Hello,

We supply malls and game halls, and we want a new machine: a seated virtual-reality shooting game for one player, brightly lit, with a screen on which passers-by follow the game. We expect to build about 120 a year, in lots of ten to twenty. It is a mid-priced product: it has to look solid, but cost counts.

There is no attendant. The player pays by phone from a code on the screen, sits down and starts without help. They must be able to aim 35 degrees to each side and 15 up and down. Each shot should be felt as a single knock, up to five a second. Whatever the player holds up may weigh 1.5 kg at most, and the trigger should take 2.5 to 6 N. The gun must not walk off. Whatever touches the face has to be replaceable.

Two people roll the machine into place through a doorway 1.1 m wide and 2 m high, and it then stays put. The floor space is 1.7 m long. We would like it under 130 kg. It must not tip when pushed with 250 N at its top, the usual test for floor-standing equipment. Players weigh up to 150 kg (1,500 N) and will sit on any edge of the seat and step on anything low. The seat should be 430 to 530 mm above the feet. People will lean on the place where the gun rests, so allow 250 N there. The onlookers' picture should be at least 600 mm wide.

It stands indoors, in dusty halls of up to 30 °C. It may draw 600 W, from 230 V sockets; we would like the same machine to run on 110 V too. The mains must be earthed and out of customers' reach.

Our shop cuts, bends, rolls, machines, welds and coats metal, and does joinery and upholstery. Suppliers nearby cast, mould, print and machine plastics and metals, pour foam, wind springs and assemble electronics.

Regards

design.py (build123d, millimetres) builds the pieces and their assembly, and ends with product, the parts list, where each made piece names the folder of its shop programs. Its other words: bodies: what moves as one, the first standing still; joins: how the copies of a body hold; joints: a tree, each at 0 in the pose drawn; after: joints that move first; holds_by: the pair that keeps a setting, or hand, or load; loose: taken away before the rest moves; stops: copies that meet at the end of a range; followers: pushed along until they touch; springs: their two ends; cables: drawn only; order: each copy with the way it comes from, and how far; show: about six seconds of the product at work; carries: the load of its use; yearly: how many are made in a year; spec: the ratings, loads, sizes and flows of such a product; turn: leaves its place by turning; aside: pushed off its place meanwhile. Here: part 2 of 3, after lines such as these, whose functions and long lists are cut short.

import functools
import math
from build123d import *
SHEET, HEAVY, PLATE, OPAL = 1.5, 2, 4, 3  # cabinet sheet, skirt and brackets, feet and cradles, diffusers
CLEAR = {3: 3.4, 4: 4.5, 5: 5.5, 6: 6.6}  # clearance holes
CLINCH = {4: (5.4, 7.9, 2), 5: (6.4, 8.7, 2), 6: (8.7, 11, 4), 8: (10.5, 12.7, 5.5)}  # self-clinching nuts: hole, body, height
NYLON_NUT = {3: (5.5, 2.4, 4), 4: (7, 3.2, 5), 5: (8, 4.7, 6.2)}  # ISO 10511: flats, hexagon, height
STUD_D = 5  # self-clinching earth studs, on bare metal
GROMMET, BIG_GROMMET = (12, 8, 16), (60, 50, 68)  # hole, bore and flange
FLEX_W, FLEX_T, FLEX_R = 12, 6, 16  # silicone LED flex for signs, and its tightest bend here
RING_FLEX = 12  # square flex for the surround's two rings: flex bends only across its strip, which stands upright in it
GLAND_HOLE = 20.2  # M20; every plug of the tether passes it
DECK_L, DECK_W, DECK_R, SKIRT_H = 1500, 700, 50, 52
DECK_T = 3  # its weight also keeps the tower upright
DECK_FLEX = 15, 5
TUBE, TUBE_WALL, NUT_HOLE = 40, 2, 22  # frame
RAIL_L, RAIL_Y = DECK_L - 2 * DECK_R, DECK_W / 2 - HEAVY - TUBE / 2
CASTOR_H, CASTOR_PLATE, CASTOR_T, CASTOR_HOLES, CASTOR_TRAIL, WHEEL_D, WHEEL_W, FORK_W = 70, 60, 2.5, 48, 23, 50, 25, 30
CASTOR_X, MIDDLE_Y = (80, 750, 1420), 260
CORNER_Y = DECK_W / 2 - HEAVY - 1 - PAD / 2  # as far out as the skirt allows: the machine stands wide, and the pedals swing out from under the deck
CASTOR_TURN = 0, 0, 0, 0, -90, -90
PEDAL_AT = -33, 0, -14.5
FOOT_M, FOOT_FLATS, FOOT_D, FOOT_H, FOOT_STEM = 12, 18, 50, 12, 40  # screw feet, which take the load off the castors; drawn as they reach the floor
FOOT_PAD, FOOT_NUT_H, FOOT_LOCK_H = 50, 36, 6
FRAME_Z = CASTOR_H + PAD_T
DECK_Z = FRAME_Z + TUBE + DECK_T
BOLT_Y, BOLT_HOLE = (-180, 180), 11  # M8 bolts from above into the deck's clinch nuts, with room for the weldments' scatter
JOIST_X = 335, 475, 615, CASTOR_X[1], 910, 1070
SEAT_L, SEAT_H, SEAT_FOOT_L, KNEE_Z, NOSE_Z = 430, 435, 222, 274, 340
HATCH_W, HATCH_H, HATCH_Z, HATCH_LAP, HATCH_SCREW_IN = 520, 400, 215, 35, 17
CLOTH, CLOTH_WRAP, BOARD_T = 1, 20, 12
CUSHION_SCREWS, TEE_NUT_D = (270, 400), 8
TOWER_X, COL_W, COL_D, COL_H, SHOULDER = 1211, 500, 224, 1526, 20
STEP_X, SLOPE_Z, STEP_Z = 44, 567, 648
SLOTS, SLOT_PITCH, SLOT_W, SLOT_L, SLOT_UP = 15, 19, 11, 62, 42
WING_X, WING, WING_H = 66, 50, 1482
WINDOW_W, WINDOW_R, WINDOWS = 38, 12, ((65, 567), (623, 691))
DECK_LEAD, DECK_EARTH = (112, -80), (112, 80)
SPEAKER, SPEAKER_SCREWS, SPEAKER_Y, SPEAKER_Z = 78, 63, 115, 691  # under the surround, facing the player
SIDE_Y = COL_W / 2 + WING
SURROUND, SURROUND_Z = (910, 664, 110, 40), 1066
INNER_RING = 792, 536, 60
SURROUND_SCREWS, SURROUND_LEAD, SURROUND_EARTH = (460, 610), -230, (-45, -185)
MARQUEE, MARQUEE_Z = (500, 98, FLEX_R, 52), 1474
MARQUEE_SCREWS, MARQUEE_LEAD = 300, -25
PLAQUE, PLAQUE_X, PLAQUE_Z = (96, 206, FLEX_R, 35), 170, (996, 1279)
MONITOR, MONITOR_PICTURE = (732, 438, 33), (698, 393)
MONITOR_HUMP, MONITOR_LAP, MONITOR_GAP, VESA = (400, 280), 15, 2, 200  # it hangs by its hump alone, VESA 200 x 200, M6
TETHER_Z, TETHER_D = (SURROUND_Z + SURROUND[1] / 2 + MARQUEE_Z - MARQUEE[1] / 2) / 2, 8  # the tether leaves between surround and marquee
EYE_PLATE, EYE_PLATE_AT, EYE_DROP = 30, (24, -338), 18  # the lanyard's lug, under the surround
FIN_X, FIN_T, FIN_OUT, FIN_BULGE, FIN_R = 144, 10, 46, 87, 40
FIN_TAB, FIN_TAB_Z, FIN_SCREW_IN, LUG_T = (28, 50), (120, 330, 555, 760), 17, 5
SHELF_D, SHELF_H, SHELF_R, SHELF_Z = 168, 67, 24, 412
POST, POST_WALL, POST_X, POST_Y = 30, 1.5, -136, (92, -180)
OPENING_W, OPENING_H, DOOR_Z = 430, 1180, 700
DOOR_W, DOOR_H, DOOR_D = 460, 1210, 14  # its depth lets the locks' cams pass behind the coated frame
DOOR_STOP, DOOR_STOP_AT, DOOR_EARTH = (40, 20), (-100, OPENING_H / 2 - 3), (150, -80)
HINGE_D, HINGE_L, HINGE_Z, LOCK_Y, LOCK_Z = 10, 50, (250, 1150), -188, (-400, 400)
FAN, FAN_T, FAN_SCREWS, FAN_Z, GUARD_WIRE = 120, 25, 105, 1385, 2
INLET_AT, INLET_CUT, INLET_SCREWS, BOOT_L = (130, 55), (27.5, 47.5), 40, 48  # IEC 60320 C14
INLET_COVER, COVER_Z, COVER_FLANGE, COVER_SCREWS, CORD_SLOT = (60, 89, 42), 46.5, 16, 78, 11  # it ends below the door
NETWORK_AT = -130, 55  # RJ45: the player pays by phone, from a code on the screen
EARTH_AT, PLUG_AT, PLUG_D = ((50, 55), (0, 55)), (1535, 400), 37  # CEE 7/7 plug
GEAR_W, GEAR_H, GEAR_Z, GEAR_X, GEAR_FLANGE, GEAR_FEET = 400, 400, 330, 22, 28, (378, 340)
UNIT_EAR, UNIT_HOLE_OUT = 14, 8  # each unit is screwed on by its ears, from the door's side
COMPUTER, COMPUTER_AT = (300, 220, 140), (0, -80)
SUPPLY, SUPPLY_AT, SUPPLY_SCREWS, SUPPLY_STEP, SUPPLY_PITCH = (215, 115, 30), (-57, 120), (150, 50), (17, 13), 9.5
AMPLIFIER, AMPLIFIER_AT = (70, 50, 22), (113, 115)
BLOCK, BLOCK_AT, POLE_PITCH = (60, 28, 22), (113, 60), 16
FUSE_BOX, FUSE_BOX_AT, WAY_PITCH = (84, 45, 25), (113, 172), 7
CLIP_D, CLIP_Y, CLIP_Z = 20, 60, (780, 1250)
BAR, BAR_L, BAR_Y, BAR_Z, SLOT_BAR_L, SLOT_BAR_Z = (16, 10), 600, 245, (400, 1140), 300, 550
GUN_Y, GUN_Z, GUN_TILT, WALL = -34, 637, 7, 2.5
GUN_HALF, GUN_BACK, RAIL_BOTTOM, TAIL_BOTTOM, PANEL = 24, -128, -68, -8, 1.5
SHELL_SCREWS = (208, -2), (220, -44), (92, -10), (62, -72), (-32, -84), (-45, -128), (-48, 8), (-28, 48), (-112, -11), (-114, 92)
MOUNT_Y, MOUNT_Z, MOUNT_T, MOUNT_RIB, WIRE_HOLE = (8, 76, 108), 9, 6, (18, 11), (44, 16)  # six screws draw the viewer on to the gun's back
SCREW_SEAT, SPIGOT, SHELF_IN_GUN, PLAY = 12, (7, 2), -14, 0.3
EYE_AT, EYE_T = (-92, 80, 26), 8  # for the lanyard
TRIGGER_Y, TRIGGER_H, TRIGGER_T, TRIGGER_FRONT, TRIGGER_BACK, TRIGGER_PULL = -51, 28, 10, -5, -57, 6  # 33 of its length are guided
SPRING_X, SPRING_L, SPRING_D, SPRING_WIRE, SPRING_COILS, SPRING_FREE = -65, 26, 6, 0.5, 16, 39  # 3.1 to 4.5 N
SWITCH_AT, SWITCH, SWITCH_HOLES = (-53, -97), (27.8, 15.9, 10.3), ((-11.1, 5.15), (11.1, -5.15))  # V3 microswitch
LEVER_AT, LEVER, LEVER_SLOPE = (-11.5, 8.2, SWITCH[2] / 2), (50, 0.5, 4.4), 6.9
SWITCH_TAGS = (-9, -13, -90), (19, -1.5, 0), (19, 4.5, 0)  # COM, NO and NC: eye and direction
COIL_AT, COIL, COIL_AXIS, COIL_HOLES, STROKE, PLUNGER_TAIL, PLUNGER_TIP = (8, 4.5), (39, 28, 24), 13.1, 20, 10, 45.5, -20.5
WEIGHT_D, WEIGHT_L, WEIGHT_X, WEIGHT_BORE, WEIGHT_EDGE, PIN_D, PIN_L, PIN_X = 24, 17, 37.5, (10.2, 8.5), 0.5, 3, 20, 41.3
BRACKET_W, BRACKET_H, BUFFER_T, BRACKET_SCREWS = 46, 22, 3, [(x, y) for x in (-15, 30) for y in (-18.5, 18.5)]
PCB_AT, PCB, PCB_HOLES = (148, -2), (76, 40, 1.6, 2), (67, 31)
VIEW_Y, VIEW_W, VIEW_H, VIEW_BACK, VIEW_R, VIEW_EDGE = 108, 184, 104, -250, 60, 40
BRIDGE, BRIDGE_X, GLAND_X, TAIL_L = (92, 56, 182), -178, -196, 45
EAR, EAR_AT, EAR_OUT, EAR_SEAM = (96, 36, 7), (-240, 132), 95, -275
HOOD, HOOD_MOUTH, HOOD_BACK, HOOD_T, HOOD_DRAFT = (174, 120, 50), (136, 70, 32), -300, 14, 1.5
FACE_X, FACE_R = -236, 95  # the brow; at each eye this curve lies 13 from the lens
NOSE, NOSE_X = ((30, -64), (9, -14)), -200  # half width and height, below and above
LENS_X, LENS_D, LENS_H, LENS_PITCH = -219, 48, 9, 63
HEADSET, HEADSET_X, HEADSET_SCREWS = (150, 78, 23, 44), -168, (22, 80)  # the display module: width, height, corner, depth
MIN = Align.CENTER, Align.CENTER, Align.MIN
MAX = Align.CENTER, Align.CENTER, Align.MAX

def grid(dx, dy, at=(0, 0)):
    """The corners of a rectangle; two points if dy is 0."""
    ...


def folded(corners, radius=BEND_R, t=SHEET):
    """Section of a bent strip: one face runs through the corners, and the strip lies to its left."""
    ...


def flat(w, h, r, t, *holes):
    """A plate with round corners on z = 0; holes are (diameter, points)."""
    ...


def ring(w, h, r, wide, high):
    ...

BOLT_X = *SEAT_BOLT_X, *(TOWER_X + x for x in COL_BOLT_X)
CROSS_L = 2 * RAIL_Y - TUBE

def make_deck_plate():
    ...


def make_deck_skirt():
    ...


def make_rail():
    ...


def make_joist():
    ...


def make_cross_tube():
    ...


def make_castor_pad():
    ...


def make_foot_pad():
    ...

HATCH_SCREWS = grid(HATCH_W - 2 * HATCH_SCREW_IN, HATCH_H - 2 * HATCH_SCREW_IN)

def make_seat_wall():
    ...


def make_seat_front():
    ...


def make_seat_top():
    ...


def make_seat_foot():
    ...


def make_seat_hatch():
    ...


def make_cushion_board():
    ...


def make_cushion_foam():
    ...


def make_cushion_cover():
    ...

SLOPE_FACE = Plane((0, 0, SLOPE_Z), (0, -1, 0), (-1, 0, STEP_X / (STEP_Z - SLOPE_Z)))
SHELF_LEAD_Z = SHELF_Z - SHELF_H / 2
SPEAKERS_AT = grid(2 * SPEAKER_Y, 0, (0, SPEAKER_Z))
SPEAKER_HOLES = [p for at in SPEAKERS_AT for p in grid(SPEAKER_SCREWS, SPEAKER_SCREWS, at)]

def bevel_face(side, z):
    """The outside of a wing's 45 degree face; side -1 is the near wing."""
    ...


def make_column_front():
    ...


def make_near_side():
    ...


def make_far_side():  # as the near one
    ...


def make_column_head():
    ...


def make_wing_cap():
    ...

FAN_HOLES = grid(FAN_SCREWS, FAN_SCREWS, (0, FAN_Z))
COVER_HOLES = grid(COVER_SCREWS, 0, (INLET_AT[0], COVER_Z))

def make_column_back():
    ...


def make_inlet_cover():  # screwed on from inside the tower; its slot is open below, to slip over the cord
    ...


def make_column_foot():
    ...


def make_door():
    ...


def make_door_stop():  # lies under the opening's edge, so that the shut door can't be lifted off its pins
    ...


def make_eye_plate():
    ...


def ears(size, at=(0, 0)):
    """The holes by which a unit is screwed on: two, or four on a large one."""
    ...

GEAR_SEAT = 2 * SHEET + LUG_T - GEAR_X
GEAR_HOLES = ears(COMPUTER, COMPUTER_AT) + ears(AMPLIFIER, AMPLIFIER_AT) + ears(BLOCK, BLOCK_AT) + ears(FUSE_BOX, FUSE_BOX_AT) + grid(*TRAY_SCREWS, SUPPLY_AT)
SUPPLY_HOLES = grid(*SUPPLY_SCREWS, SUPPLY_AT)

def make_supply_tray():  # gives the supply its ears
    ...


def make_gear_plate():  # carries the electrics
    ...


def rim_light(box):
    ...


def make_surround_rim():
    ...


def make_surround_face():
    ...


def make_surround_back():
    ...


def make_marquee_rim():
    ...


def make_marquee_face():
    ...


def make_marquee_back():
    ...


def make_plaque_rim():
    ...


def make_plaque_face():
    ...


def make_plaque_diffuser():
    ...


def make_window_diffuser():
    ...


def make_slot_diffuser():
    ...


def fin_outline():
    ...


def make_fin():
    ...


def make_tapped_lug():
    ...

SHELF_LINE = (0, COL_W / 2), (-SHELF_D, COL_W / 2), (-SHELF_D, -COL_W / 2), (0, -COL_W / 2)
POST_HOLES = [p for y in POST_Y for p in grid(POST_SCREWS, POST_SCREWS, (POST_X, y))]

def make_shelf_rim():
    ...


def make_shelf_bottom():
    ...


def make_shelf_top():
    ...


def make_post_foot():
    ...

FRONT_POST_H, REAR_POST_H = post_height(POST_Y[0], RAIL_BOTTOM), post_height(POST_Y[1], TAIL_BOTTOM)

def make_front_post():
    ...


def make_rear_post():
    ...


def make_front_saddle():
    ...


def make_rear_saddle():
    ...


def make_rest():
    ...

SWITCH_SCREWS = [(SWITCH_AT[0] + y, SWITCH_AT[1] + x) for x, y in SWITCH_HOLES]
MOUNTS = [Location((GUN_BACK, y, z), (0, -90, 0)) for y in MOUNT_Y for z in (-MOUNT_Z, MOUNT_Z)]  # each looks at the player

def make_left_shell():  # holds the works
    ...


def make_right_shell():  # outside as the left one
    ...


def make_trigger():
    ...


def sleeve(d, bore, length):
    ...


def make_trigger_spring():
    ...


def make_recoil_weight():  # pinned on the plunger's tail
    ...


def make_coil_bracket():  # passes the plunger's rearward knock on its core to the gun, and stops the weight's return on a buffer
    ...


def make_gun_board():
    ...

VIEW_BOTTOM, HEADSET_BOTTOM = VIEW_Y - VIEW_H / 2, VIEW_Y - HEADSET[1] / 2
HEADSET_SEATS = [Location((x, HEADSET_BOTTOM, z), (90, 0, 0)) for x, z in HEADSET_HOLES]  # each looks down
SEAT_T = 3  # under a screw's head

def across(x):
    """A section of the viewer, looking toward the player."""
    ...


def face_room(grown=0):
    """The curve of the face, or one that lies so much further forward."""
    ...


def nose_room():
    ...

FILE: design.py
def viewer_form(inset):
    """The viewer's outside, or with an inset the room in it."""
    with BuildPart() as form:
        with BuildSketch(Plane.XZ.offset(-VIEW_Y)):
            with Locations((VIEW_BACK, 0)):
                RectangleRounded(2 * (GUN_BACK - VIEW_BACK - inset), VIEW_W - 2 * inset, VIEW_R - inset)
        extrude(amount=VIEW_H / 2 - inset, both=True)
        rims = form.edges().group_by(Axis.Y)
        fillet(rims[0] + rims[-1], VIEW_EDGE - inset)
        with BuildPart() as bridge:
            with Locations((BRIDGE_X, BRIDGE[2] - inset, 0)):
                Box(BRIDGE[0] - 2 * inset, BRIDGE[2] - VIEW_Y, BRIDGE[1] - 2 * inset, align=(Align.CENTER, Align.MAX, Align.CENTER))
            fillet(bridge.edges(), 12 - inset)
        with BuildPart() as tail:
            with Locations((GUN_BACK - inset, TAIL_BOTTOM + inset, 0)):
                Box(TAIL_L - 2 * inset, VIEW_Y - TAIL_BOTTOM, 2 * (GUN_HALF - inset), align=(Align.MAX, Align.MIN, Align.CENTER))
            fillet(tail.edges().filter_by(Axis.X), 5 - inset)
        split(bisect_by=across(VIEW_BACK + inset), keep=Keep.BOTTOM)
        add(face_room(HOOD_T + inset), mode=Mode.SUBTRACT)
    return form.part

def viewer_ear():
    with BuildPart() as ear:
        with BuildSketch(Plane.XY.offset(EAR_OUT)):
            with Locations(EAR_AT):
                RectangleRounded(*EAR[:2], 16)
        extrude(amount=-VIEW_EDGE / 2)
        fillet(ear.edges().group_by(Axis.Z)[-1], 5)
        with Locations((VIEW_BACK, EAR_AT[1], EAR_OUT - EAR[2])):  # it passes the hood
            Box(EAR[0], 2 * EAR[1], VIEW_EDGE, align=(Align.MAX, Align.CENTER, Align.MAX), mode=Mode.SUBTRACT)
        with Locations((EAR_SEAM, EAR_AT[1], EAR_OUT)):
            Box(1.5, 2 * EAR[1], 3, mode=Mode.SUBTRACT)
    return ear.part


def make_viewer_housing():
    with BuildPart() as housing:
        add(viewer_ear())
        mirror(about=Plane.XY)
        add(viewer_form(0))
        add(viewer_form(WALL), mode=Mode.SUBTRACT)
        with BuildSketch(across(LENS_X + 2 * WALL)):  # the module's way in; the hood sticks on the flange round it
            RectangleRounded(HEADSET[0] + 4, HEADSET[1] + 4, HEADSET[2] + 2)
        extrude(amount=LENS_X - HOOD_BACK, mode=Mode.SUBTRACT)
        add(nose_room(), mode=Mode.SUBTRACT)
        with BuildSketch(Plane.XY.offset(BRIDGE[1] / 2 - 1), Plane.XY.offset(-BRIDGE[1] / 2)):
            with Locations((BRIDGE_X, BRIDGE[2] - 16)):
                SlotOverall(56, 6)
        extrude(amount=1, mode=Mode.SUBTRACT)
        with Locations((GUN_BACK, TAIL_BOTTOM + 2, 0)):  # a thicker wall takes the screws, which squeeze its layers together
            Box(MOUNT_T, VIEW_Y - TAIL_BOTTOM + 8, 2 * GUN_HALF - 4, align=(Align.MAX, Align.MIN, Align.CENTER))
        with Locations(*MOUNTS[:2]):  # wells lead the lowest two through the tail
            Cylinder(6.5, TAIL_L, align=MIN)
        with Locations(*MOUNTS):
            Cylinder(CLEAR[4] / 2, MOUNT_T, align=MIN, mode=Mode.SUBTRACT)
            with Locations((0, 0, MOUNT_T)):
                Cylinder(4.6, TAIL_L, align=MIN, mode=Mode.SUBTRACT)
        with Locations(Location((GUN_BACK, WIRE_HOLE[0], 0), (0, 90, 0))):
            Hole(WIRE_HOLE[1] / 2, 2 * MOUNT_T)
        with Locations(Location((GLAND_X, BRIDGE[2], 0), (90, 0, 0))):
            Hole(GLAND_HOLE / 2 + 0.2, 2 * WALL)
        with Locations(*HEADSET_SEATS):
            Cylinder(7, HEADSET_BOTTOM - VIEW_BOTTOM - 1, align=MIN)
            Cylinder(CLEAR[4] / 2, SEAT_T, align=MIN, mode=Mode.SUBTRACT)
            with Locations((0, 0, SEAT_T)):
                Cylinder(4.3, HEADSET_BOTTOM - VIEW_BOTTOM, align=MIN, mode=Mode.SUBTRACT)
    return housing.part


def hood_seat():
    """All that lies ahead of the housing's flange."""
    with BuildPart() as seat:
        with BuildSketch(across(VIEW_BACK)):
            Rectangle(2 * HOOD[0], 2 * HOOD[1])
        extrude(amount=VIEW_BACK - NOSE_X)
        add(face_room(HOOD_T), mode=Mode.SUBTRACT)
    return seat.part


def make_face_hood():
    start = FACE_X + HOOD_T + 1
    with BuildPart() as hood:
        with BuildSketch(across(start)):
            RectangleRounded(*HOOD)
        extrude(amount=start - HOOD_BACK, taper=HOOD_DRAFT)
        with BuildSketch(across(start)):
            RectangleRounded(*HOOD_MOUTH)
        extrude(amount=start - HOOD_BACK, taper=-HOOD_DRAFT, mode=Mode.SUBTRACT)
        add(face_room(), mode=Mode.SUBTRACT)
        fillet(max(hood.faces().filter_by(GeomType.CYLINDER), key=lambda f: f.area).edges(), 3)
        add(hood_seat(), mode=Mode.SUBTRACT)
        add(nose_room(), mode=Mode.SUBTRACT)
    return hood.part


# ---------------------------------------------------------------- Bought parts
def make_headset():
    with BuildPart() as module:
        with Locations(across(HEADSET_X)):
            add(flat(*HEADSET))
        add(nose_room(), mode=Mode.SUBTRACT)
        with Locations(across(HEADSET_X - HEADSET[3])), Locations(*grid(LENS_PITCH, 0)):  # lens barrels
            Cylinder(LENS_D / 2 + 3, HEADSET_X - HEADSET[3] - LENS_X + 5, align=MIN)
        with Locations(across(LENS_X)), Locations(*grid(LENS_PITCH, 0)):
            Cylinder(LENS_D / 2, LENS_H, align=MIN, mode=Mode.SUBTRACT)
        with Locations(*HEADSET_SEATS):
            Cylinder(2, 7, align=MAX, mode=Mode.SUBTRACT)
    return module.part


def make_lens():
    with BuildPart() as lens:
        with BuildSketch(Plane.XZ):
            with BuildLine():
                Polyline((0, LENS_H), (0, 0), (LENS_D / 2, 0), (LENS_D / 2, 4))
                TangentArc((0, LENS_H), (LENS_D / 2, 4), tangent=(1, 0))
            make_face()
        revolve(axis=Axis.Z)
    return lens.part


HUMP_D = SURROUND[3] - SHEET + MONITOR_GAP


def make_monitor():
    w, h, deep = MONITOR
    with BuildPart() as monitor:
        add(flat(w, h, 4, deep))
        chamfer(monitor.edges().group_by(Axis.Z)[-1], 2)
        with Locations((0, 4, deep)):
            Box(MONITOR_PICTURE[0] + 3, MONITOR_PICTURE[1] + 3, 3, align=MAX, mode=Mode.SUBTRACT)
        Box(*MONITOR_HUMP, HUMP_D, align=MAX)
        with Locations((0, 0, -HUMP_D)):
            Cylinder(35, 20, align=MIN, mode=Mode.SUBTRACT)  # sockets
            with Locations(*grid(VESA, VESA)):
                Cylinder(3, 12, align=MIN, mode=Mode.SUBTRACT)
    return monitor.part


def make_screen():
    with BuildPart() as screen:
        with Locations((0, 4, MONITOR[2] - 3)):
            Box(*MONITOR_PICTURE, 2, align=MIN)
    return screen.part


def make_deck_light():
    high, t = DECK_FLEX
    return ring(DECK_L + 2 * t, DECK_W + 2 * t, DECK_R + t, t, high)


def make_shelf_light():
    with BuildPart() as light:
        extrude(folded(SHELF_LINE[::-1], SHELF_R, FLEX_T), FLEX_W + 1, dir=(0, 0, 1))
    return light.part


def make_fin_light():
    with BuildPart() as light:
        with BuildSketch():
            add(fin_outline())
            offset(amount=FLEX_T)
            split(bisect_by=Plane.YZ)
        extrude(amount=FIN_T)
        add(make_fin(), mode=Mode.SUBTRACT)
    return light.part


def make_castor_plate():
    with BuildPart() as plate:
        with Locations((0, 0, -CASTOR_T)):
            add(flat(CASTOR_PLATE, CASTOR_PLATE, 5, CASTOR_T, (6.2, grid(CASTOR_HOLES, CASTOR_HOLES))))
            Cone(18, 15, 3.4, align=MAX)  # upper ball race
            Cylinder(4, 9.7, align=MAX)  # king pin
        with Locations((0, 0, -12.2)):
            Cylinder(6, 1.8, align=MAX)
    return plate.part


AXLE = Location((-CASTOR_TRAIL, 0, WHEEL_D / 2 - CASTOR_H), (90, 0, 0))


def castor_fork(brake):
    with BuildPart() as fork:
        with BuildSketch(Plane.XZ):
            Polygon((19, -10), (-38 if brake else -19, -10), (-38 if brake else -21, -19), (-31, -48), (-24, -53), (-16, -50), (19, -17))
        extrude(amount=FORK_W / 2 + 2, both=True)
        with Locations((0, 0, -12), *[(-70, 0, 0)] * brake):
            Box(100, FORK_W, CASTOR_H, align=MAX, mode=Mode.SUBTRACT)
        with Locations((0, 0, -10)):
            Cylinder(18, 4, align=MIN)  # lower ball race
            Hole(4.1)
        with Locations(AXLE):
            Cylinder(3, FORK_W + 7)
        if brake:
            with Locations(Location(PEDAL_AT, (90, 0, 0))):
                Cylinder(2.5, FORK_W + 6)
    return fork.part


def make_castor_wheel():
    with BuildPart() as wheel:
        Cylinder(WHEEL_D / 2, WHEEL_W)
        fillet(wheel.edges().filter_by(GeomType.CIRCLE), 3)
        with Locations((0, 0, -WHEEL_W / 2), (0, 0, WHEEL_W / 2)):
            Cylinder(WHEEL_D / 3, 6, mode=Mode.SUBTRACT)
        Cylinder(7.5, FORK_W - 0.4)
        Hole(3.1)
    return wheel.part


def make_screw_foot():  # stem down, as a bolt
    with BuildPart() as foot:
        add(hexagon(FOOT_M, FOOT_FLATS, FOOT_H, FOOT_STEM))
        with Locations((0, 0, FOOT_H / 2)):
            Cylinder(FOOT_D / 2, FOOT_H / 2, align=MIN)
    return foot.part


def make_castor_pedal():
    with BuildPart() as pedal:
        with BuildSketch(Plane.XZ):
            Circle(4)
            Polygon((0, 2), (-9, -0.7), (-38, -3.7), (-38, -6.3), (-9, -3.3), (0, -3))
            Circle(2.6, mode=Mode.SUBTRACT)
        extrude(amount=FORK_W / 2 - 0.4, both=True)
    return pedal.part


# ---------------------------------------------------------------- Bought parts at the back, in the column and in the gun
HINGE_AXIS = Location((0, 0, HINGE_D / 2), (-90, 0, 0))


def make_hinge_pin():
    with BuildPart() as half:
        with Locations(HINGE_AXIS * Pos(0, 0, -0.5)):
            Cylinder(HINGE_D / 2, HINGE_L / 2 - 0.5, align=MAX)
            Cylinder(3, 18.5, align=MIN)
        fillet(half.edges().sort_by(Axis.Y)[0], 3.5)
    return half.part


def make_hinge_ring():
    with BuildPart() as washer:
        with Locations(HINGE_AXIS):
            Cylinder(HINGE_D / 2, 1)
            Hole(3.1)
    return washer.part

def make_hinge_cap():
    with BuildPart() as half:
        with Locations(HINGE_AXIS * Pos(0, 0, 0.5)):
            Cylinder(HINGE_D / 2, HINGE_L / 2 - 0.5, align=MIN)
            Cylinder(3.1, 18.5, align=MIN, mode=Mode.SUBTRACT)
        fillet(half.edges().sort_by(Axis.Y)[-1], 3.5)
    return half.part


def make_lock_barrel():
    with BuildPart() as barrel:
        Cylinder(9.5, 16, align=MAX)
        Box(19, 16, 32, mode=Mode.INTERSECT)
        Cone(11.5, 10, 2.5, align=MIN)
        Hole(6.55)
    return barrel.part


def make_lock_plug():
    with BuildPart() as plug:
        with Locations((0, 0, 2.5)):
            Cylinder(6.5, 18.7, align=MAX)
            Box(2.3, 7.8, 16, align=MAX, mode=Mode.SUBTRACT)  # keyway
        with BuildSketch(Plane.XY.offset(-16.2)):  # cam
            with Locations((13.5, 0)):
                RectangleRounded(43, 16, 7)
        extrude(amount=-2)
        with Locations((0, 0, -21.7)):  # the cam's screw
            Cylinder(4, 3.5, align=MIN)
    return plug.part


def make_lock_nut():
    with BuildPart() as nut:
        with Locations((0, 0, -5)):
            add(hexagon(19, 22, 3))
    return nut.part

def unit(size):
    """A cased unit with an ear at each end."""
    with BuildPart() as case:
        add(flat(size[0] + 2 * UNIT_EAR, size[1], 2, HEAVY, (CLEAR[4], ears(size))))
        add(flat(*size[:2], 2, size[2]))
    return case.part


def make_supply():
    with BuildPart() as supply:
        add(flat(*SUPPLY[:2], 2, SUPPLY[2]))
        with Locations(*grid(*SUPPLY_SCREWS)):
            Cylinder(2, 4, align=MIN, mode=Mode.SUBTRACT)
        with Locations((SUPPLY[0] / 2, 0, SUPPLY[2])):  # the terminals lie in a step
            Box(2 * SUPPLY_STEP[0], SUPPLY[1], 2 * SUPPLY_STEP[1], mode=Mode.SUBTRACT)
            with Locations((-SUPPLY_STEP[0] / 2, 0, -SUPPLY_STEP[1])), GridLocations(0, SUPPLY_PITCH, 1, 9):
                Cylinder(3.3, 2.5, align=MIN)
    return supply.part


def make_supply_cover():  # over the terminals; the wires enter under its lip
    with BuildPart() as cover:
        with Locations((SUPPLY[0] / 2, 0, SUPPLY[2] - 0.5)):
            Box(SUPPLY_STEP[0], SUPPLY[1] - 4, 1.2, align=(Align.MAX, Align.CENTER, Align.MAX))
            Box(1.2, SUPPLY[1] - 4, 7, align=(Align.MAX, Align.CENTER, Align.MAX))
    return cover.part


def make_fan_frame():
    with BuildPart() as frame:
        with Locations((0, 0, 0), (0, 0, FAN_T - 4)):
            add(flat(FAN, FAN, 6, 4, (4.3, grid(FAN_SCREWS, FAN_SCREWS))))
        with Locations(*grid(FAN_SCREWS, FAN_SCREWS)):
            add(sleeve(8, 4.3, FAN_T))
        Cylinder(FAN / 2 - 0.2, FAN_T, align=MIN)
        Hole(57.8)
        Cylinder(21, 3.4, align=MIN)
        Box(FAN - 2, 4, 3.4, align=MIN)
        Box(4, FAN - 2, 3.4, align=MIN)
    return frame.part


def make_fan_rotor():
    with BuildPart() as rotor:
        with Locations((0, 0, 3.8)):
            Cylinder(21, 20.5, align=MIN)
        with Locations((0, 0, 14)), PolarLocations(36.5, 7):
            Box(37, 22, 1.5, rotation=(45, 0, 0))
    return rotor.part


def make_fan_guard():
    with BuildPart() as guard:
        with BuildSketch():
            for r in range(57, 10, -9):
                Circle(r + 1)
                Circle(r - 1, mode=Mode.SUBTRACT)
            with PolarLocations(0, 2, 45, 180):
                SlotCenterToCenter(FAN_SCREWS * math.sqrt(2), 3)
            with Locations(*grid(FAN_SCREWS, FAN_SCREWS)):
                Circle(4.5)
                Circle(CLEAR[4] / 2, mode=Mode.SUBTRACT)
        extrude(amount=GUARD_WIRE)
    return guard.part


def make_speaker():
    with BuildPart() as speaker:
        add(flat(SPEAKER, SPEAKER, 7, 4, (4.3, grid(SPEAKER_SCREWS, SPEAKER_SCREWS))))
        with Locations((0, 0, 4)):
            Cone(36, 25, 20, align=MIN)
            Cylinder(25, 34, align=MIN)
        Cone(34, 10, 18, align=MIN, mode=Mode.SUBTRACT)
    return speaker.part


INLET_PINS = (-7, -15.5, -13.5), (7, -15.5, -13.5), (0, -11.5, -13.5)


def make_inlet():
    with BuildPart() as inlet:
        add(flat(INLET_SCREWS + 10, INLET_CUT[1] + 4, 8, 3, (CLEAR[3], grid(INLET_SCREWS, 0))))
        with Locations((0, 0, -24)):
            add(flat(INLET_CUT[0] - 0.4, INLET_CUT[1] - 0.4, 2.3, 24))
        with Locations((0, -13.5, 3)):
            Box(24.6, 16.6, 16.5, align=MAX, mode=Mode.SUBTRACT)
        with Locations(*INLET_PINS):
            Box(2, 4, 15, align=MIN)
        with Locations((-4, 14, -24), (4, 14, -24), (0, -11.5, -24)):  # tabs
            Box(0.8, 4.8, 8, align=MAX)
        with Locations((0, 14, 3)):  # rocker
            Box(17, 12, 5, rotation=(0, 9, 0))
    return inlet.part


def make_inlet_boot():  # stretched 5 % over the inlet's live tabs, and drawn slack
    w, h = (0.95 * (size - 0.4) for size in INLET_CUT)
    with BuildPart() as boot:
        with Locations((0, 0, -BOOT_L)):
            add(flat(w + 5, h + 5, 4.5, BOOT_L - 6, (11, [(0, 0)])))
        with Locations((0, 0, 2.5 - BOOT_L)):
            add(flat(w, h, 2, BOOT_L), mode=Mode.SUBTRACT)
    return boot.part


def make_network_socket():
    with BuildPart() as socket:
        Cylinder(13, 3, align=MIN)
        Cylinder(10, 30, align=MAX)
        with Locations((0, 0, 3)):
            Box(11.9, 8.3, 15, align=MAX, mode=Mode.SUBTRACT)
    return socket.part


def make_cord_connector():
    with BuildPart() as connector:
        with Locations((0, -13.5, -13.5)):
            Box(23.6, 15.6, 50, align=MIN)
        with Locations(*INLET_PINS):  # its contacts grip the pins
            Box(1.96, 3.96, 16, align=MIN, mode=Mode.SUBTRACT)
    return connector.part


def make_mains_plug():
    with BuildPart() as plug:
        Cylinder(PLUG_D / 2, 18, align=MIN)
        with Locations((0, 0, 18)):
            Cone(16, 7, 32, align=MIN)
        with Locations(*grid(19, 0)):
            Cylinder(2.4, 19, align=MAX)
    return plug.part


def make_solenoid():
    with BuildPart() as frame:
        Box(*COIL, align=MIN)
        with Locations((0, 0, 1.6)):
            Box(COIL[0] - 3.2, COIL[1], COIL[2], align=MIN, mode=Mode.SUBTRACT)
        with Locations(*grid(COIL_HOLES, 0)):
            Hole(1.5)
        with Locations(Location((0, 0, COIL_AXIS), (0, 90, 0))):
            Cylinder(10.5, COIL[0] - 3.2)
            Hole(1.6)
        with Locations(Location((-7.8, 0, COIL_AXIS), (0, 90, 0))):
            Cylinder(5.1, COIL[0], align=MIN, mode=Mode.SUBTRACT)
    return frame.part


COIL_SPRING_L = 7 + STROKE


def make_plunger():
    with BuildPart() as plunger:
        with Locations((0, 0, STROKE - 7.8)):
            Cylinder(5, PLUNGER_TAIL - STROKE + 7.8, align=MIN)
            Cylinder(1.5, STROKE - 7.8 - PLUNGER_TIP, align=MAX)
        with Locations((0, 0, COIL[0] / 2 + COIL_SPRING_L)):
            Cylinder(6.6, 0.6, align=MIN)
        with Locations((0, 0, PLUNGER_TAIL)):
            Box(10, 3, 8, align=MAX, mode=Mode.SUBTRACT)
        with Locations(Location((0, 0, PIN_X), (90, 0, 0))):
            Hole(PIN_D / 2)
    return plunger.part


def make_spring_pin():
    with BuildPart() as pin:
        Cylinder(PIN_D / 2, PIN_L, align=MAX)
        chamfer(pin.edges().filter_by(GeomType.CIRCLE), 0.3)
        Hole(0.9)
        Box(0.36, PIN_D, PIN_L, align=(Align.CENTER, Align.MAX, Align.MAX), mode=Mode.SUBTRACT)
    return pin.part


def make_buffer():
    with BuildPart() as buffer:
        Cone(4.2, 5, BUFFER_T, align=MAX)
    return buffer.part


def make_switch():
    with BuildPart() as case:
        add(flat(*SWITCH[:2], 1, SWITCH[2], (3.1, SWITCH_HOLES)))
        with Locations(*[(*LEVER_AT[:2], z) for z in (1.2, SWITCH[2] - 1.2)]):  # ears for the lever's pin
            Box(3, 2, 2.4)
        with Locations(LEVER_AT):
            Cylinder(0.8, SWITCH[2] - 2, mode=Mode.SUBTRACT)
        with Locations(Location((6.3, SWITCH[1] / 2, LEVER_AT[2]), (90, 0, 0))):  # the plunger's guide
            Cylinder(2, 12, mode=Mode.SUBTRACT)
    return case.part


def make_switch_tags():
    with BuildPart() as tags:
        with Locations(*[Location((x, y, LEVER_AT[2]), (0, 0, turn)) * Rot(90, 0, 0) for x, y, turn in SWITCH_TAGS]):
            with Locations((-1.5, 0)):
                Box(9, 4.8, 0.5)
            Cylinder(0.8, 1, mode=Mode.SUBTRACT)
        add(make_switch(), mode=Mode.SUBTRACT)
    return tags.part


def make_switch_lever():
    with BuildPart() as lever:
        with Locations(Location(LEVER_AT, (0, 0, LEVER_SLOPE))):
            Cylinder(0.7, SWITCH[2] - 2.2)
            with Locations((0, 0.65)):
                Box(*LEVER, align=(Align.MIN, Align.CENTER, Align.CENTER))
        with Locations(Location((6.3, 10.85, LEVER_AT[2]), (90, 0, 0))):  # plunger
            Cylinder(1.5, 4, align=MIN)
    return lever.part


def make_loom_clip():
    with BuildPart() as clip:
        add(flat(28, 28, 2, 3))
        with Locations(Location((0, 2.5, 3 + CLIP_D / 2), (90, 0, 0))):
            add(sleeve(CLIP_D + 2.5, CLIP_D, 5))
    return clip.part


# ---------------------------------------------------------------- Fasteners
def screw(d, length, head, high):
    """Button and pan heads, with their recess."""
    with BuildPart() as part:
        Cylinder(head / 2, high, align=MIN)
        fillet(part.edges().sort_by(Axis.Z)[-1], 0.7 * high)
        Cylinder(d / 2, length, align=MAX)
        with BuildSketch(Plane.XY.offset(high)):
            RegularPolygon(0.33 * d, 6)
        extrude(amount=-0.6 * high, mode=Mode.SUBTRACT)
    return part.part


def hexagon(d, flats, high, shank=0):
    """A nut, or with a shank a bolt."""
    with BuildPart() as part:
        with BuildSketch():
            RegularPolygon(flats / 2, 6, major_radius=False)
        extrude(amount=high)
        if shank:
            Cylinder(d / 2, shank, align=MAX)
        else:
            Hole(d / 2)
    return part.part


def nylon_nut(d):
    flats, high, total = NYLON_NUT[d]
    with BuildPart() as nut:
        add(hexagon(d, flats, high))
        with Locations((0, 0, high)):
            Cone(0.47 * flats, 0.4 * flats, total - high, align=MIN)  # nylon insert
        Hole(d / 2)
    return nut.part


def clinch_nut(d):
    hole, body, high = CLINCH[d]
    with BuildPart() as nut:
        Cylinder(body / 2, high, align=MIN)
        Cylinder(hole / 2, 0.9, align=MAX)
        Hole(d / 2)
    return nut.part


def make_tee_nut():
    with BuildPart() as nut:  # prongs left off
        Cylinder(9.5, 1.3, align=MIN)
        Cylinder(TEE_NUT_D / 2, 10.7, align=MAX)
        Hole(3)
    return nut.part


def make_stud():
    with BuildPart() as stud:
        Cylinder(STUD_D / 2, 12, align=MIN)
        chamfer(stud.edges().group_by(Axis.Z)[-1], 0.6)
    return stud.part


def make_earth_tag():
    with BuildPart() as tag:
        Cylinder(4.75, 0.8, align=MIN)
        with Locations((5, 0)):
            Box(6, 3.4, 0.8, align=MIN)
        with Locations(Location((7.3, 0, 2), (0, 90, 0))):  # barrel in its sleeve
            add(sleeve(4.9, 2.4, 10.5))
        Hole(2.65)
    return tag.part


GLAND_H = 32


def make_gland():  # its halves close round the tether; drawn as one
    with BuildPart() as gland:
        add(hexagon(20, 24, 6, 10))
        with Locations((0, 0, 6)):
            Cone(10.5, 6, GLAND_H - 6, align=MIN)  # bend guard
        fillet(gland.edges().sort_by(Axis.Z)[-1], 1.5)
        Hole(TETHER_D / 2)
    return gland.part


def grommet(size, t):
    with BuildPart() as part:
        with Locations((0, 0, 1), (0, 0, -t - 1)):
            Cylinder(size[2] / 2, 2)
        fillet(part.edges().filter_by(GeomType.CIRCLE), 0.8)
        Cylinder(size[0] / 2, t, align=MAX)
        Hole(size[1] / 2)
    return part.part


# ---------------------------------------------------------------- Places
def on(place, points, z=0, over=False):
    """A place at each point of a face; over turns the part to face the other way."""
    return [place * Location((*p, z), (180 * over, 0, 0)) for p in points]


def facing_player(x, z):
    return TOWER * Plane((x, 0, z), (0, -1, 0), (-1, 0, 0)).location


def facing_back(x, z=0):
    return TOWER * Plane.YZ.offset(x).location * Pos(0, z)


DECK, TOWER = Pos(0, 0, DECK_Z), Pos(TOWER_X, 0, DECK_Z)
CASTORS = [Pos(x, side * y, CASTOR_H) for x, y in ((CASTOR_X[1], MIDDLE_Y), (CASTOR_X[0], CORNER_Y), (CASTOR_X[2], CORNER_Y)) for side in (-1, 1)]
FORKS = [place * Rot(0, 0, turn) for place, turn in zip(CASTORS, CASTOR_TURN)]
FEET = [Pos(x, side * CORNER_Y, CASTOR_H) for x in BOLT_X[1:3] for side in (-1, 1)]
BOLTS = [(x, y) for x in BOLT_X for y in BOLT_Y]
HATCH = DECK * Plane((0, 0, HATCH_Z), (0, -1, 0), (-1, 0, 0)).location
CUSHION = DECK * Pos(SEAT_L / 2, 0, SEAT_H)
FRAME_BOX, SIGN = facing_player(STEP_X, SURROUND_Z), facing_player(STEP_X, MARQUEE_Z)
PLAQUES = [TOWER * Plane((PLAQUE_X, side * SIDE_Y, z), (-side, 0, 0), (0, side, 0)).location for side in (-1, 1) for z in PLAQUE_Z]
FINS = [TOWER * Plane((FIN_X + FIN_T * (side < 0), side * SIDE_Y, 0), (0, side, 0), (side, 0, 0)).location for side in (-1, 1)]
LUGS = [(side * (SIDE_Y - FIN_SCREW_IN), z) for side in (-1, 1) for z in FIN_TAB_Z]
BACK, GEAR = facing_back(COL_D), facing_back(GEAR_X, GEAR_Z)
DOOR = BACK * Pos(0, DOOR_Z)
LOCKS = [DOOR * Pos(LOCK_Y, z, DOOR_D) * Rot(0, 0, 180) for z in LOCK_Z]
HINGES = on(BACK, [((DOOR_W + HINGE_D) / 2, z) for z in HINGE_Z])
FAN_AT, *EARTHS = on(BACK, [(0, FAN_Z), *EARTH_AT], -SHEET, True)
EARTHS += [*on(DOOR, [DOOR_EARTH], DOOR_D - SHEET, True), *on(FRAME_BOX, [SURROUND_EARTH], SHEET), TOWER * Pos(DECK_EARTH)]
TAGS = [place * Pos(0, 0, 1) for place in EARTHS]
IN_FRONT = facing_back(STEP_X + SHEET)
CLIPS, SPEAKERS = on(IN_FRONT, [(CLIP_Y, z) for z in CLIP_Z]), on(IN_FRONT, SPEAKERS_AT)
PLUG = Location((*PLUG_AT, PLUG_D / 2), (90, 0, 0))
TETHER, NETWORK, SCREEN = facing_player(STEP_X, TETHER_Z), BACK * Pos(NETWORK_AT), FRAME_BOX * Pos(0, 0, SURROUND[3] + MONITOR_GAP)
LANYARD = TOWER * Location((*EYE_PLATE_AT, SURROUND_Z - SURROUND[1] / 2), (90, 0, 0))
POSTS = [TOWER * Pos(POST_X, y, SHELF_Z + PLATE) for y in POST_Y]
SADDLES = [place * Pos(0, 0, h) * Rot(GUN_TILT, 0, 0) for place, h in zip(POSTS, (FRONT_POST_H, REAR_POST_H))]
GUN = TOWER * Pos(POST_X, GUN_Y, GUN_Z) * Rot(GUN_TILT, 0, 0) * Plane.YZ.location
BRACKET = GUN * Pos(*COIL_AT, SHELF_IN_GUN)
PLUNGER = BRACKET * Pos(0, 0, HEAVY + COIL_AXIS) * Rot(0, 90, 0)
SWITCH_PLACE = GUN * Pos(*SWITCH_AT, SWITCH[2] / 2) * Rot(0, 0, -90) * Rot(0, 180, 0)
SPRING = GUN * Pos(SPRING_X, TRIGGER_Y) * Rot(0, 90, 0)
BOARD_PLACE = GUN * Pos(*PCB_AT, SHELF_IN_GUN)
GUN_GLAND = GUN * Pos(GLAND_X, BRIDGE[2]) * Rot(-90, 0, 0)
GUN_EYE = GUN * Pos(EYE_AT)
BARS = [(y, z) for y in (-BAR_Y, BAR_Y) for z in BAR_Z]

if __name__ == "__main__":
    rail, joist, cross_tube, skirt, pad = make_rail(), make_joist(), make_cross_tube(), make_deck_skirt(), make_castor_pad()
    castor_plate, fork, brake_fork, wheel, pedal = make_castor_plate(), castor_fork(False), castor_fork(True), make_castor_wheel(), make_castor_pedal()
    plaque_rim, plaque_face, plaque_diffuser, plaque_light = make_plaque_rim(), make_plaque_face(), make_plaque_diffuser(), rim_light(PLAQUE)
    wing_cap, fin, fin_light, lug, window = make_wing_cap(), make_fin(), make_fin_light(), make_tapped_lug(), make_window_diffuser()
    post_foot, rest, lens, speaker, bar, clip = make_post_foot(), make_rest(), make_lens(), make_speaker(), flat(BAR[0], BAR_L, 1, BAR[1]), make_loom_clip()
    m6x8, m6x12, m5x6, m5x10 = (screw(d, length, *head) for d, head, lengths in ((6, (10.5, 3.3), (8, 12)), (5, (9.5, 2.75), (6, 10))) for length in lengths)
    headset_screw, speaker_screw, fin_screw, fan_screw = (screw(4, length, 7.6, 2.2) for length in (8, 12, 16, 35))
    gear_screw, supply_screw, inlet_screw, coil_screw = screw(4, 6, 8, 3.1), screw(4, 5, 8, 3.1), screw(3, 10, 5.6, 2.4), screw(3, 4, 5.6, 2.4)
    shell_screw, boss_screw, switch_screw = screw(3.5, 25, 6.6, 2.9), screw(2.9, 9.5, 5.5, 2.4), screw(2.9, 16, 5.5, 2.4)
    bolt, gland_nut, nuts, stud, tag = hexagon(8, 13, 5.3, 16), hexagon(20, 24, 5), {d: nylon_nut(d) for d in NYLON_NUT}, make_stud(), make_earth_tag()
    washer8, washer5, washer4, clinch6, clinch5, tee_nut = sleeve(16, 8.4, 1.6), sleeve(10, 5.3, 1), sleeve(9, 4.3, 0.8), clinch_nut(6), clinch_nut(5), make_tee_nut()
    gland, small_grommet, hinge_pin, hinge_ring, hinge_cap = make_gland(), grommet(GROMMET, SHEET), make_hinge_pin(), make_hinge_ring(), make_hinge_cap()
    viewer_screw = screw(4.2, 19, 8, 3.1)
    foot_pad, foot_nut, foot_lock, screw_foot = make_foot_pad(), hexagon(FOOT_M, FOOT_FLATS, FOOT_NUT_H), hexagon(FOOT_M, FOOT_FLATS, FOOT_LOCK_H), make_screw_foot()
    clinch8, clinch4, lock_barrel, lock_plug, lock_nut = clinch_nut(8), clinch_nut(4), make_lock_barrel(), make_lock_plug(), make_lock_nut()
    tube_z, wheel_holes = FRAME_Z + TUBE / 2, grid(CASTOR_HOLES, CASTOR_HOLES)
    assembly = Compound(children=[
        Pos(DECK_L / 2, 0, DECK_Z - DECK_T) * make_deck_plate(),  # Deck plate-1
        *[Location((DECK_L / 2, 0, DECK_Z - DECK_T - SKIRT_H), (0, 0, a)) * skirt for a in (0, 180)],  # Deck skirt

        *[Location(((DECK_L - RAIL_L) / 2, y, tube_z), (0, 90, 0)) * rail for y in (-RAIL_Y, RAIL_Y)],  # Rail
        *[Location((x, CROSS_L / 2, tube_z), (90, 0, 0)) * cross_tube for x in BOLT_X],  # Cross tube
        *[Location((x, CROSS_L / 2, tube_z), (90, 0, 0)) * joist for x in JOIST_X],  # Joist
        *[p * pad for p in CASTORS],  # Castor pad
        *[p * foot_pad for p in FEET],  # Foot pad
        *[p * Pos(0, 0, -FOOT_NUT_H) * foot_nut for p in FEET],  # Foot nut
        *[p * Pos(0, 0, -FOOT_NUT_H - FOOT_LOCK_H) * foot_lock for p in FEET],  # Foot lock nut
        *[p * Location((0, 0, FOOT_H - CASTOR_H), (180, 0, 0)) * screw_foot for p in FEET],  # Screw foot
        *[p * castor_plate for p in CASTORS[:2]],  # Castor plate
        *[p * fork for p in FORKS[:2]],  # Castor fork
        *[p * AXLE * wheel for p in FORKS[:2]],  # Castor wheel
        *[p * castor_plate for p in CASTORS[2:]],  # Brake castor plate
        *[p * brake_fork for p in FORKS[2:]],  # Brake castor fork
        *[p * AXLE * wheel for p in FORKS[2:]],  # Brake castor wheel
        *[p * Pos(PEDAL_AT) * pedal for p in FORKS[2:]],  # Brake castor pedal
        *[p * m6x8 for castor in CASTORS for p in on(castor, wheel_holes, -CASTOR_T, True)],  # Castor screw
        Pos(DECK_L / 2, 0, DECK_Z - DECK_T - SKIRT_H) * make_deck_light(),  # Deck light-1
        TOWER * Pos(DECK_LEAD) * grommet(GROMMET, DECK_T),  # Deck grommet-1
        *[p * bolt for p in on(DECK, BOLTS, PLATE + 1.6)],  # Frame bolt
        *[p * washer8 for p in on(DECK, BOLTS, PLATE)],  # Frame washer

        *[p * clinch8 for p in on(DECK, BOLTS, -DECK_T, True)],  # Frame nut
        DECK * make_seat_wall(),  # Seat wall-1
        DECK * make_seat_front(),  # Seat front-1
        DECK * make_seat_foot(),  # Seat foot-1
        CUSHION * Pos(0, 0, -HEAVY) * make_seat_top(),  # Seat top-1
        HATCH * make_seat_hatch(),  # Seat hatch-1
        *[p * clinch5 for p in on(HATCH, HATCH_SCREWS, -SHEET, True)],  # Hatch nut
        *[p * m5x6 for p in on(HATCH, HATCH_SCREWS, SHEET)],  # Hatch screw
        CUSHION * make_cushion_board(),  # Cushion board-1
        CUSHION * make_cushion_foam(),  # Cushion foam-1
        CUSHION * make_cushion_cover(),  # Cushion cover-1
        *[p * tee_nut for p in on(CUSHION, grid(*CUSHION_SCREWS), BOARD_T)],  # Tee nut
        *[p * m6x12 for p in on(CUSHION, grid(*CUSHION_SCREWS), -HEAVY, True)],  # Cushion screw
        TOWER * Pos(COL_D / 2, 0) * make_column_foot(),  # Column foot-1
        TOWER * make_column_front(),  # Column front-1
        TOWER * make_near_side(),  # Near side-1
        TOWER * make_far_side(),  # Far side-1
        TOWER * make_column_head(),  # Column head-1
        *[TOWER * p * wing_cap for p in (Pos(WING_X, -COL_W / 2, WING_H), Location((WING_X, COL_W / 2, WING_H + SHEET), (180, 0, 0)))],  # Wing cap
        BACK * Pos(0, 0, -SHEET) * make_column_back(),  # Column back-1
        *[p * plaque_rim for p in PLAQUES],  # Plaque rim
        *[p * Pos(0, 0, PLAQUE[3] - SHEET) * plaque_face for p in PLAQUES],  # Plaque face
        *[p * Pos(0, 0, PLAQUE[3] - SHEET - OPAL) * plaque_diffuser for p in PLAQUES],  # Plaque diffuser
        *[p * Pos(0, 0, PLAQUE[3] - FLEX_W) * plaque_light for p in PLAQUES],  # Plaque light
        *[p * fin for p in FINS],  # Fin
        *[p * fin_light for p in FINS],  # Fin light
        *[p * lug for p in on(facing_back(FIN_X), LUGS, -LUG_T) + on(GEAR, grid(*GEAR_FEET), SHEET - GEAR_X)],  # Tapped lug
        *[p * washer4 for p in on(facing_back(FIN_X), LUGS, FIN_T)],  # Fin washer
        *[p * fin_screw for p in on(facing_back(FIN_X), LUGS, FIN_T + 0.8)],  # Fin screw
        *[TOWER * bevel_face(side, (WINDOWS[0][0] + WINDOWS[1][1]) / 2).offset(-SHEET - OPAL).location * window for side in (-1, 1)],  # Window diffuser
        TOWER * SLOPE_FACE.location * Pos(0, SLOT_UP, -SHEET - OPAL) * make_slot_diffuser(),  # Slot diffuser-1
        *[p * bar for p in on(BACK, BARS, -SHEET, True)],  # Wing light bar
        facing_back(SHEET, SLOT_BAR_Z) * flat(SLOT_BAR_L, BAR[1], 1, BAR[0]),  # Slot light bar-1
        TOWER * Pos(0, 0, SHELF_Z - SHELF_H) * make_shelf_rim(),  # Shelf rim-1
        TOWER * Pos(0, 0, SHELF_Z - SHELF_H) * make_shelf_bottom(),  # Shelf bottom-1
        TOWER * Pos(0, 0, SHELF_Z - PLATE) * make_shelf_top(),  # Shelf top-1
        TOWER * Pos(0, 0, SHELF_Z - SHELF_H) * make_shelf_light(),  # Shelf light-1
        *[p * clinch5 for p in on(TOWER, POST_HOLES, SHELF_Z - PLATE, True)],  # Post nut
        *[p * m5x10 for p in on(TOWER, POST_HOLES, SHELF_Z + PLATE)],  # Post screw
        *[p * Pos(0, 0, -PLATE) * post_foot for p in POSTS],  # Post foot
        POSTS[0] * make_front_post(),  # Front post-1
        POSTS[1] * make_rear_post(),  # Rear post-1
        SADDLES[0] * make_front_saddle(),  # Front saddle-1
        SADDLES[1] * make_rear_saddle(),  # Rear saddle-1
        *[p * Pos(0, 0, PLATE) * rest for p in SADDLES],  # Rest
        FRAME_BOX * make_surround_rim(),  # Surround rim-1
        FRAME_BOX * make_surround_back(),  # Surround back-1
        FRAME_BOX * Pos(0, 0, SURROUND[3] - SHEET) * make_surround_face(),  # Surround face-1
        FRAME_BOX * Pos(0, 0, SURROUND[3]) * ring(*SURROUND[:3], RING_FLEX, RING_FLEX),  # Outer ring light-1
        FRAME_BOX * Pos(0, 0, SURROUND[3]) * ring(*INNER_RING, RING_FLEX, RING_FLEX),  # Inner ring light-1
        SCREEN * make_monitor(),  # Monitor-1
        SCREEN * make_screen(),  # Monitor screen-1
        *[p * m6x12 for p in on(FRAME_BOX, grid(VESA, VESA), -SHEET, True)],  # Monitor screw
        SIGN * make_marquee_rim(),  # Marquee rim-1
        SIGN * make_marquee_back(),  # Marquee back-1
        SIGN * Pos(0, 0, MARQUEE[3] - SHEET) * make_marquee_face(),  # Marquee face-1
        SIGN * Pos(0, 0, MARQUEE[3] - FLEX_W) * rim_light(MARQUEE),  # Marquee light-1
        *[p * clinch6 for p in on(FRAME_BOX, grid(*SURROUND_SCREWS), SHEET) + on(SIGN, grid(MARQUEE_SCREWS, 0), SHEET)],  # Box nut
        *[p * m6x8 for p in on(FRAME_BOX, grid(*SURROUND_SCREWS), -SHEET, True) + on(SIGN, grid(MARQUEE_SCREWS, 0), -SHEET, True)],  # Box screw
        *[p * small_grommet for p in (facing_player(0, SHELF_LEAD_Z), FRAME_BOX * Pos(0, SURROUND_LEAD), SIGN * Pos(0, MARQUEE_LEAD))],  # Grommet
        FRAME_BOX * grommet(BIG_GROMMET, SHEET),  # Monitor grommet-1
        DOOR * make_door(),  # Door-1
        DOOR * Location((*DOOR_STOP_AT, DOOR_D - SHEET - DOOR_STOP[1] / 2), (90, 0, 0)) * make_door_stop(),  # Door stop-1
        *[p * hinge_pin for p in HINGES],  # Hinge pin
        *[p * hinge_ring for p in HINGES],  # Hinge ring
        *[p * hinge_cap for p in HINGES],  # Hinge cap
        *[p * lock_barrel for p in LOCKS],  # Lock barrel
        *[p * lock_plug for p in LOCKS],  # Lock plug
        *[p * Pos(0, 0, 2 - SHEET) * lock_nut for p in LOCKS],  # Lock nut
        FAN_AT * make_fan_frame(),  # Fan frame-1
        FAN_AT * make_fan_rotor(),  # Fan rotor-1
        *[p * speaker for p in SPEAKERS],  # Loudspeaker
        FAN_AT * Pos(0, 0, FAN_T) * make_fan_guard(),  # Fan guard-1
        *[p * fan_screw for p in on(BACK, FAN_HOLES)],  # Fan screw
        *[p * speaker_screw for p in on(IN_FRONT, SPEAKER_HOLES, -SHEET, True)],  # Speaker screw
        *[p * nuts[4] for p in on(BACK, FAN_HOLES, -SHEET - FAN_T - GUARD_WIRE, True) + on(IN_FRONT, SPEAKER_HOLES, 4)],  # Back nut
        BACK * Pos(INLET_AT) * make_cord_connector(),  # Cord connector-1
        PLUG * make_mains_plug(),  # Mains plug-1
        BACK * Pos(INLET_AT) * make_inlet(),  # Mains inlet-1
        BACK * Pos(INLET_AT) * make_inlet_boot(),  # Inlet boot-1
        BACK * Pos(INLET_AT[0], COVER_Z) * make_inlet_cover(),  # Inlet cover-1
        *[p * clinch4 for p in on(BACK, COVER_HOLES, SHEET)],  # Cover nut
        *[p * gear_screw for p in on(BACK, COVER_HOLES, -SHEET, True)],  # Cover screw
        NETWORK * make_network_socket(),  # Network socket-1
        *[p * inlet_screw for p in on(BACK, grid(INLET_SCREWS, 0, INLET_AT), 3)],  # Inlet screw
        *[p * nuts[3] for p in on(BACK, grid(INLET_SCREWS, 0, INLET_AT), -SHEET, True)],  # Inlet nut
        *[p * Pos(0, 0, -t) * stud for p, t in zip(EARTHS, [SHEET] * 4 + [DECK_T])],  # Earth stud
        *[p * washer5 for p in EARTHS],  # Earth washer
        *[p * tag for p in TAGS],  # Earth tag
        *[p * Pos(0, 0, 0.8) * nuts[5] for p in TAGS],  # Earth nut
        *[p * clip for p in CLIPS],  # Loom clip
        GEAR * make_gear_plate(),  # Gear plate-1
        *[p * clinch4 for p in on(GEAR, GEAR_HOLES, -SHEET, True)],  # Gear nut
        GEAR * Pos(COMPUTER_AT) * unit(COMPUTER),  # Computer-1
        GEAR * Pos(SUPPLY_AT) * make_supply_tray(),  # Supply tray-1
        GEAR * Pos(*SUPPLY_AT, HEAVY) * make_supply(),  # Power supply-1
        GEAR * Pos(*SUPPLY_AT, HEAVY) * make_supply_cover(),  # Power supply cover-1
        GEAR * Pos(AMPLIFIER_AT) * unit(AMPLIFIER),  # Amplifier-1
        GEAR * Pos(BLOCK_AT) * unit(BLOCK),  # Terminal block-1
        GEAR * Pos(FUSE_BOX_AT) * unit(FUSE_BOX),  # Fuse box-1
        *[p * supply_screw for p in on(GEAR, SUPPLY_HOLES, 0, True)],  # Supply screw
        *[p * gear_screw for p in on(GEAR, grid(*GEAR_FEET), GEAR_SEAT) + on(GEAR, GEAR_HOLES, HEAVY)],  # Gear screw
        *[p * gland for p in (TETHER, GUN_GLAND)],  # Gland
        *[p * Location((0, 0, -t), (180, 0, 0)) * gland_nut for p, t in ((TETHER, SHEET), (GUN_GLAND, WALL), (NETWORK, SHEET))],  # Gland nut
        LANYARD * make_eye_plate(),  # Eye plate-1
        GUN * make_left_shell(),  # Left shell-1
        GUN * make_right_shell(),  # Right shell-1
        *[p * shell_screw for p in on(GUN, SHELL_SCREWS, SCREW_SEAT)],  # Shell screw
        GUN * Pos(0, TRIGGER_Y) * make_trigger(),  # Trigger-1
        SPRING * make_trigger_spring(),  # Trigger spring-1
        SWITCH_PLACE * make_switch(),  # Microswitch-1
        SWITCH_PLACE * make_switch_tags(),  # Microswitch tags-1
        SWITCH_PLACE * make_switch_lever(),  # Microswitch lever-1
        *[p * switch_screw for p in on(GUN, SWITCH_SCREWS, SWITCH[2] / 2)],  # Switch screw
        BRACKET * make_coil_bracket(),  # Coil bracket-1
        PLUNGER * Pos(0, 0, WEIGHT_X + WEIGHT_L + BUFFER_T) * make_buffer(),  # Buffer-1
        BRACKET * Pos(0, 0, HEAVY) * make_solenoid(),  # Solenoid-1
        PLUNGER * make_plunger(),  # Solenoid plunger-1

        PLUNGER * Pos(0, 0, WEIGHT_X) * make_recoil_weight(),  # Recoil weight-1
        PLUNGER * Location((0, -PIN_L / 2, PIN_X), (90, 0, 0)) * make_spring_pin(),  # Weight pin-1
        PLUNGER * Pos(0, 0, COIL[0] / 2) * sleeve(11.8, 10.6, COIL_SPRING_L),  # Solenoid spring-1
        *[p * coil_screw for p in on(BRACKET, grid(COIL_HOLES, 0), 0, True)],  # Solenoid screw
        BOARD_PLACE * make_gun_board(),  # Gun board-1
        *[p * boss_screw for p in on(BRACKET, BRACKET_SCREWS, HEAVY) + on(BOARD_PLACE, grid(*PCB_HOLES), PCB[2])],  # Boss screw
        GUN * make_viewer_housing(),  # Viewer housing-1
        *[GUN * p * Pos(0, 0, MOUNT_T) * viewer_screw for p in MOUNTS],  # Viewer screw
        GUN * make_headset(),  # Headset-1
        *[p * lens for p in on(GUN * across(LENS_X).location, grid(LENS_PITCH, 0))],  # Headset lens
        GUN * make_face_hood(),  # Headset hood-1
        *[GUN * p * Pos(0, 0, SEAT_T) * headset_screw for p in HEADSET_SEATS],  # Headset screw
    ])


# ---------------------------------------------------------------- Product
def n(name, last=1, first=1):
    return [f"{name}-{k}" for k in range(first, last + 1)]


def made(material, finish, *names, **more):
    return {name: {"folder": name.lower().replace(" ", "_"), "material": material, "finish": finish, **more} for name in names}


def bought(what, material, finish, grams, *threads, **more):
    return {"bought": what, "material": material, "finish": finish, "grams": grams, "threads": list(threads), **more}


def thread(d, pitch, at, z0, z1, male=False):
    return {"male": male, "d": d, "pitch": pitch, "from": [*at, z0], "to": [*at, z1]}


def cased(what, material, finish, grams):
    return bought(f"{what}, with mounting ears", material, finish, grams)
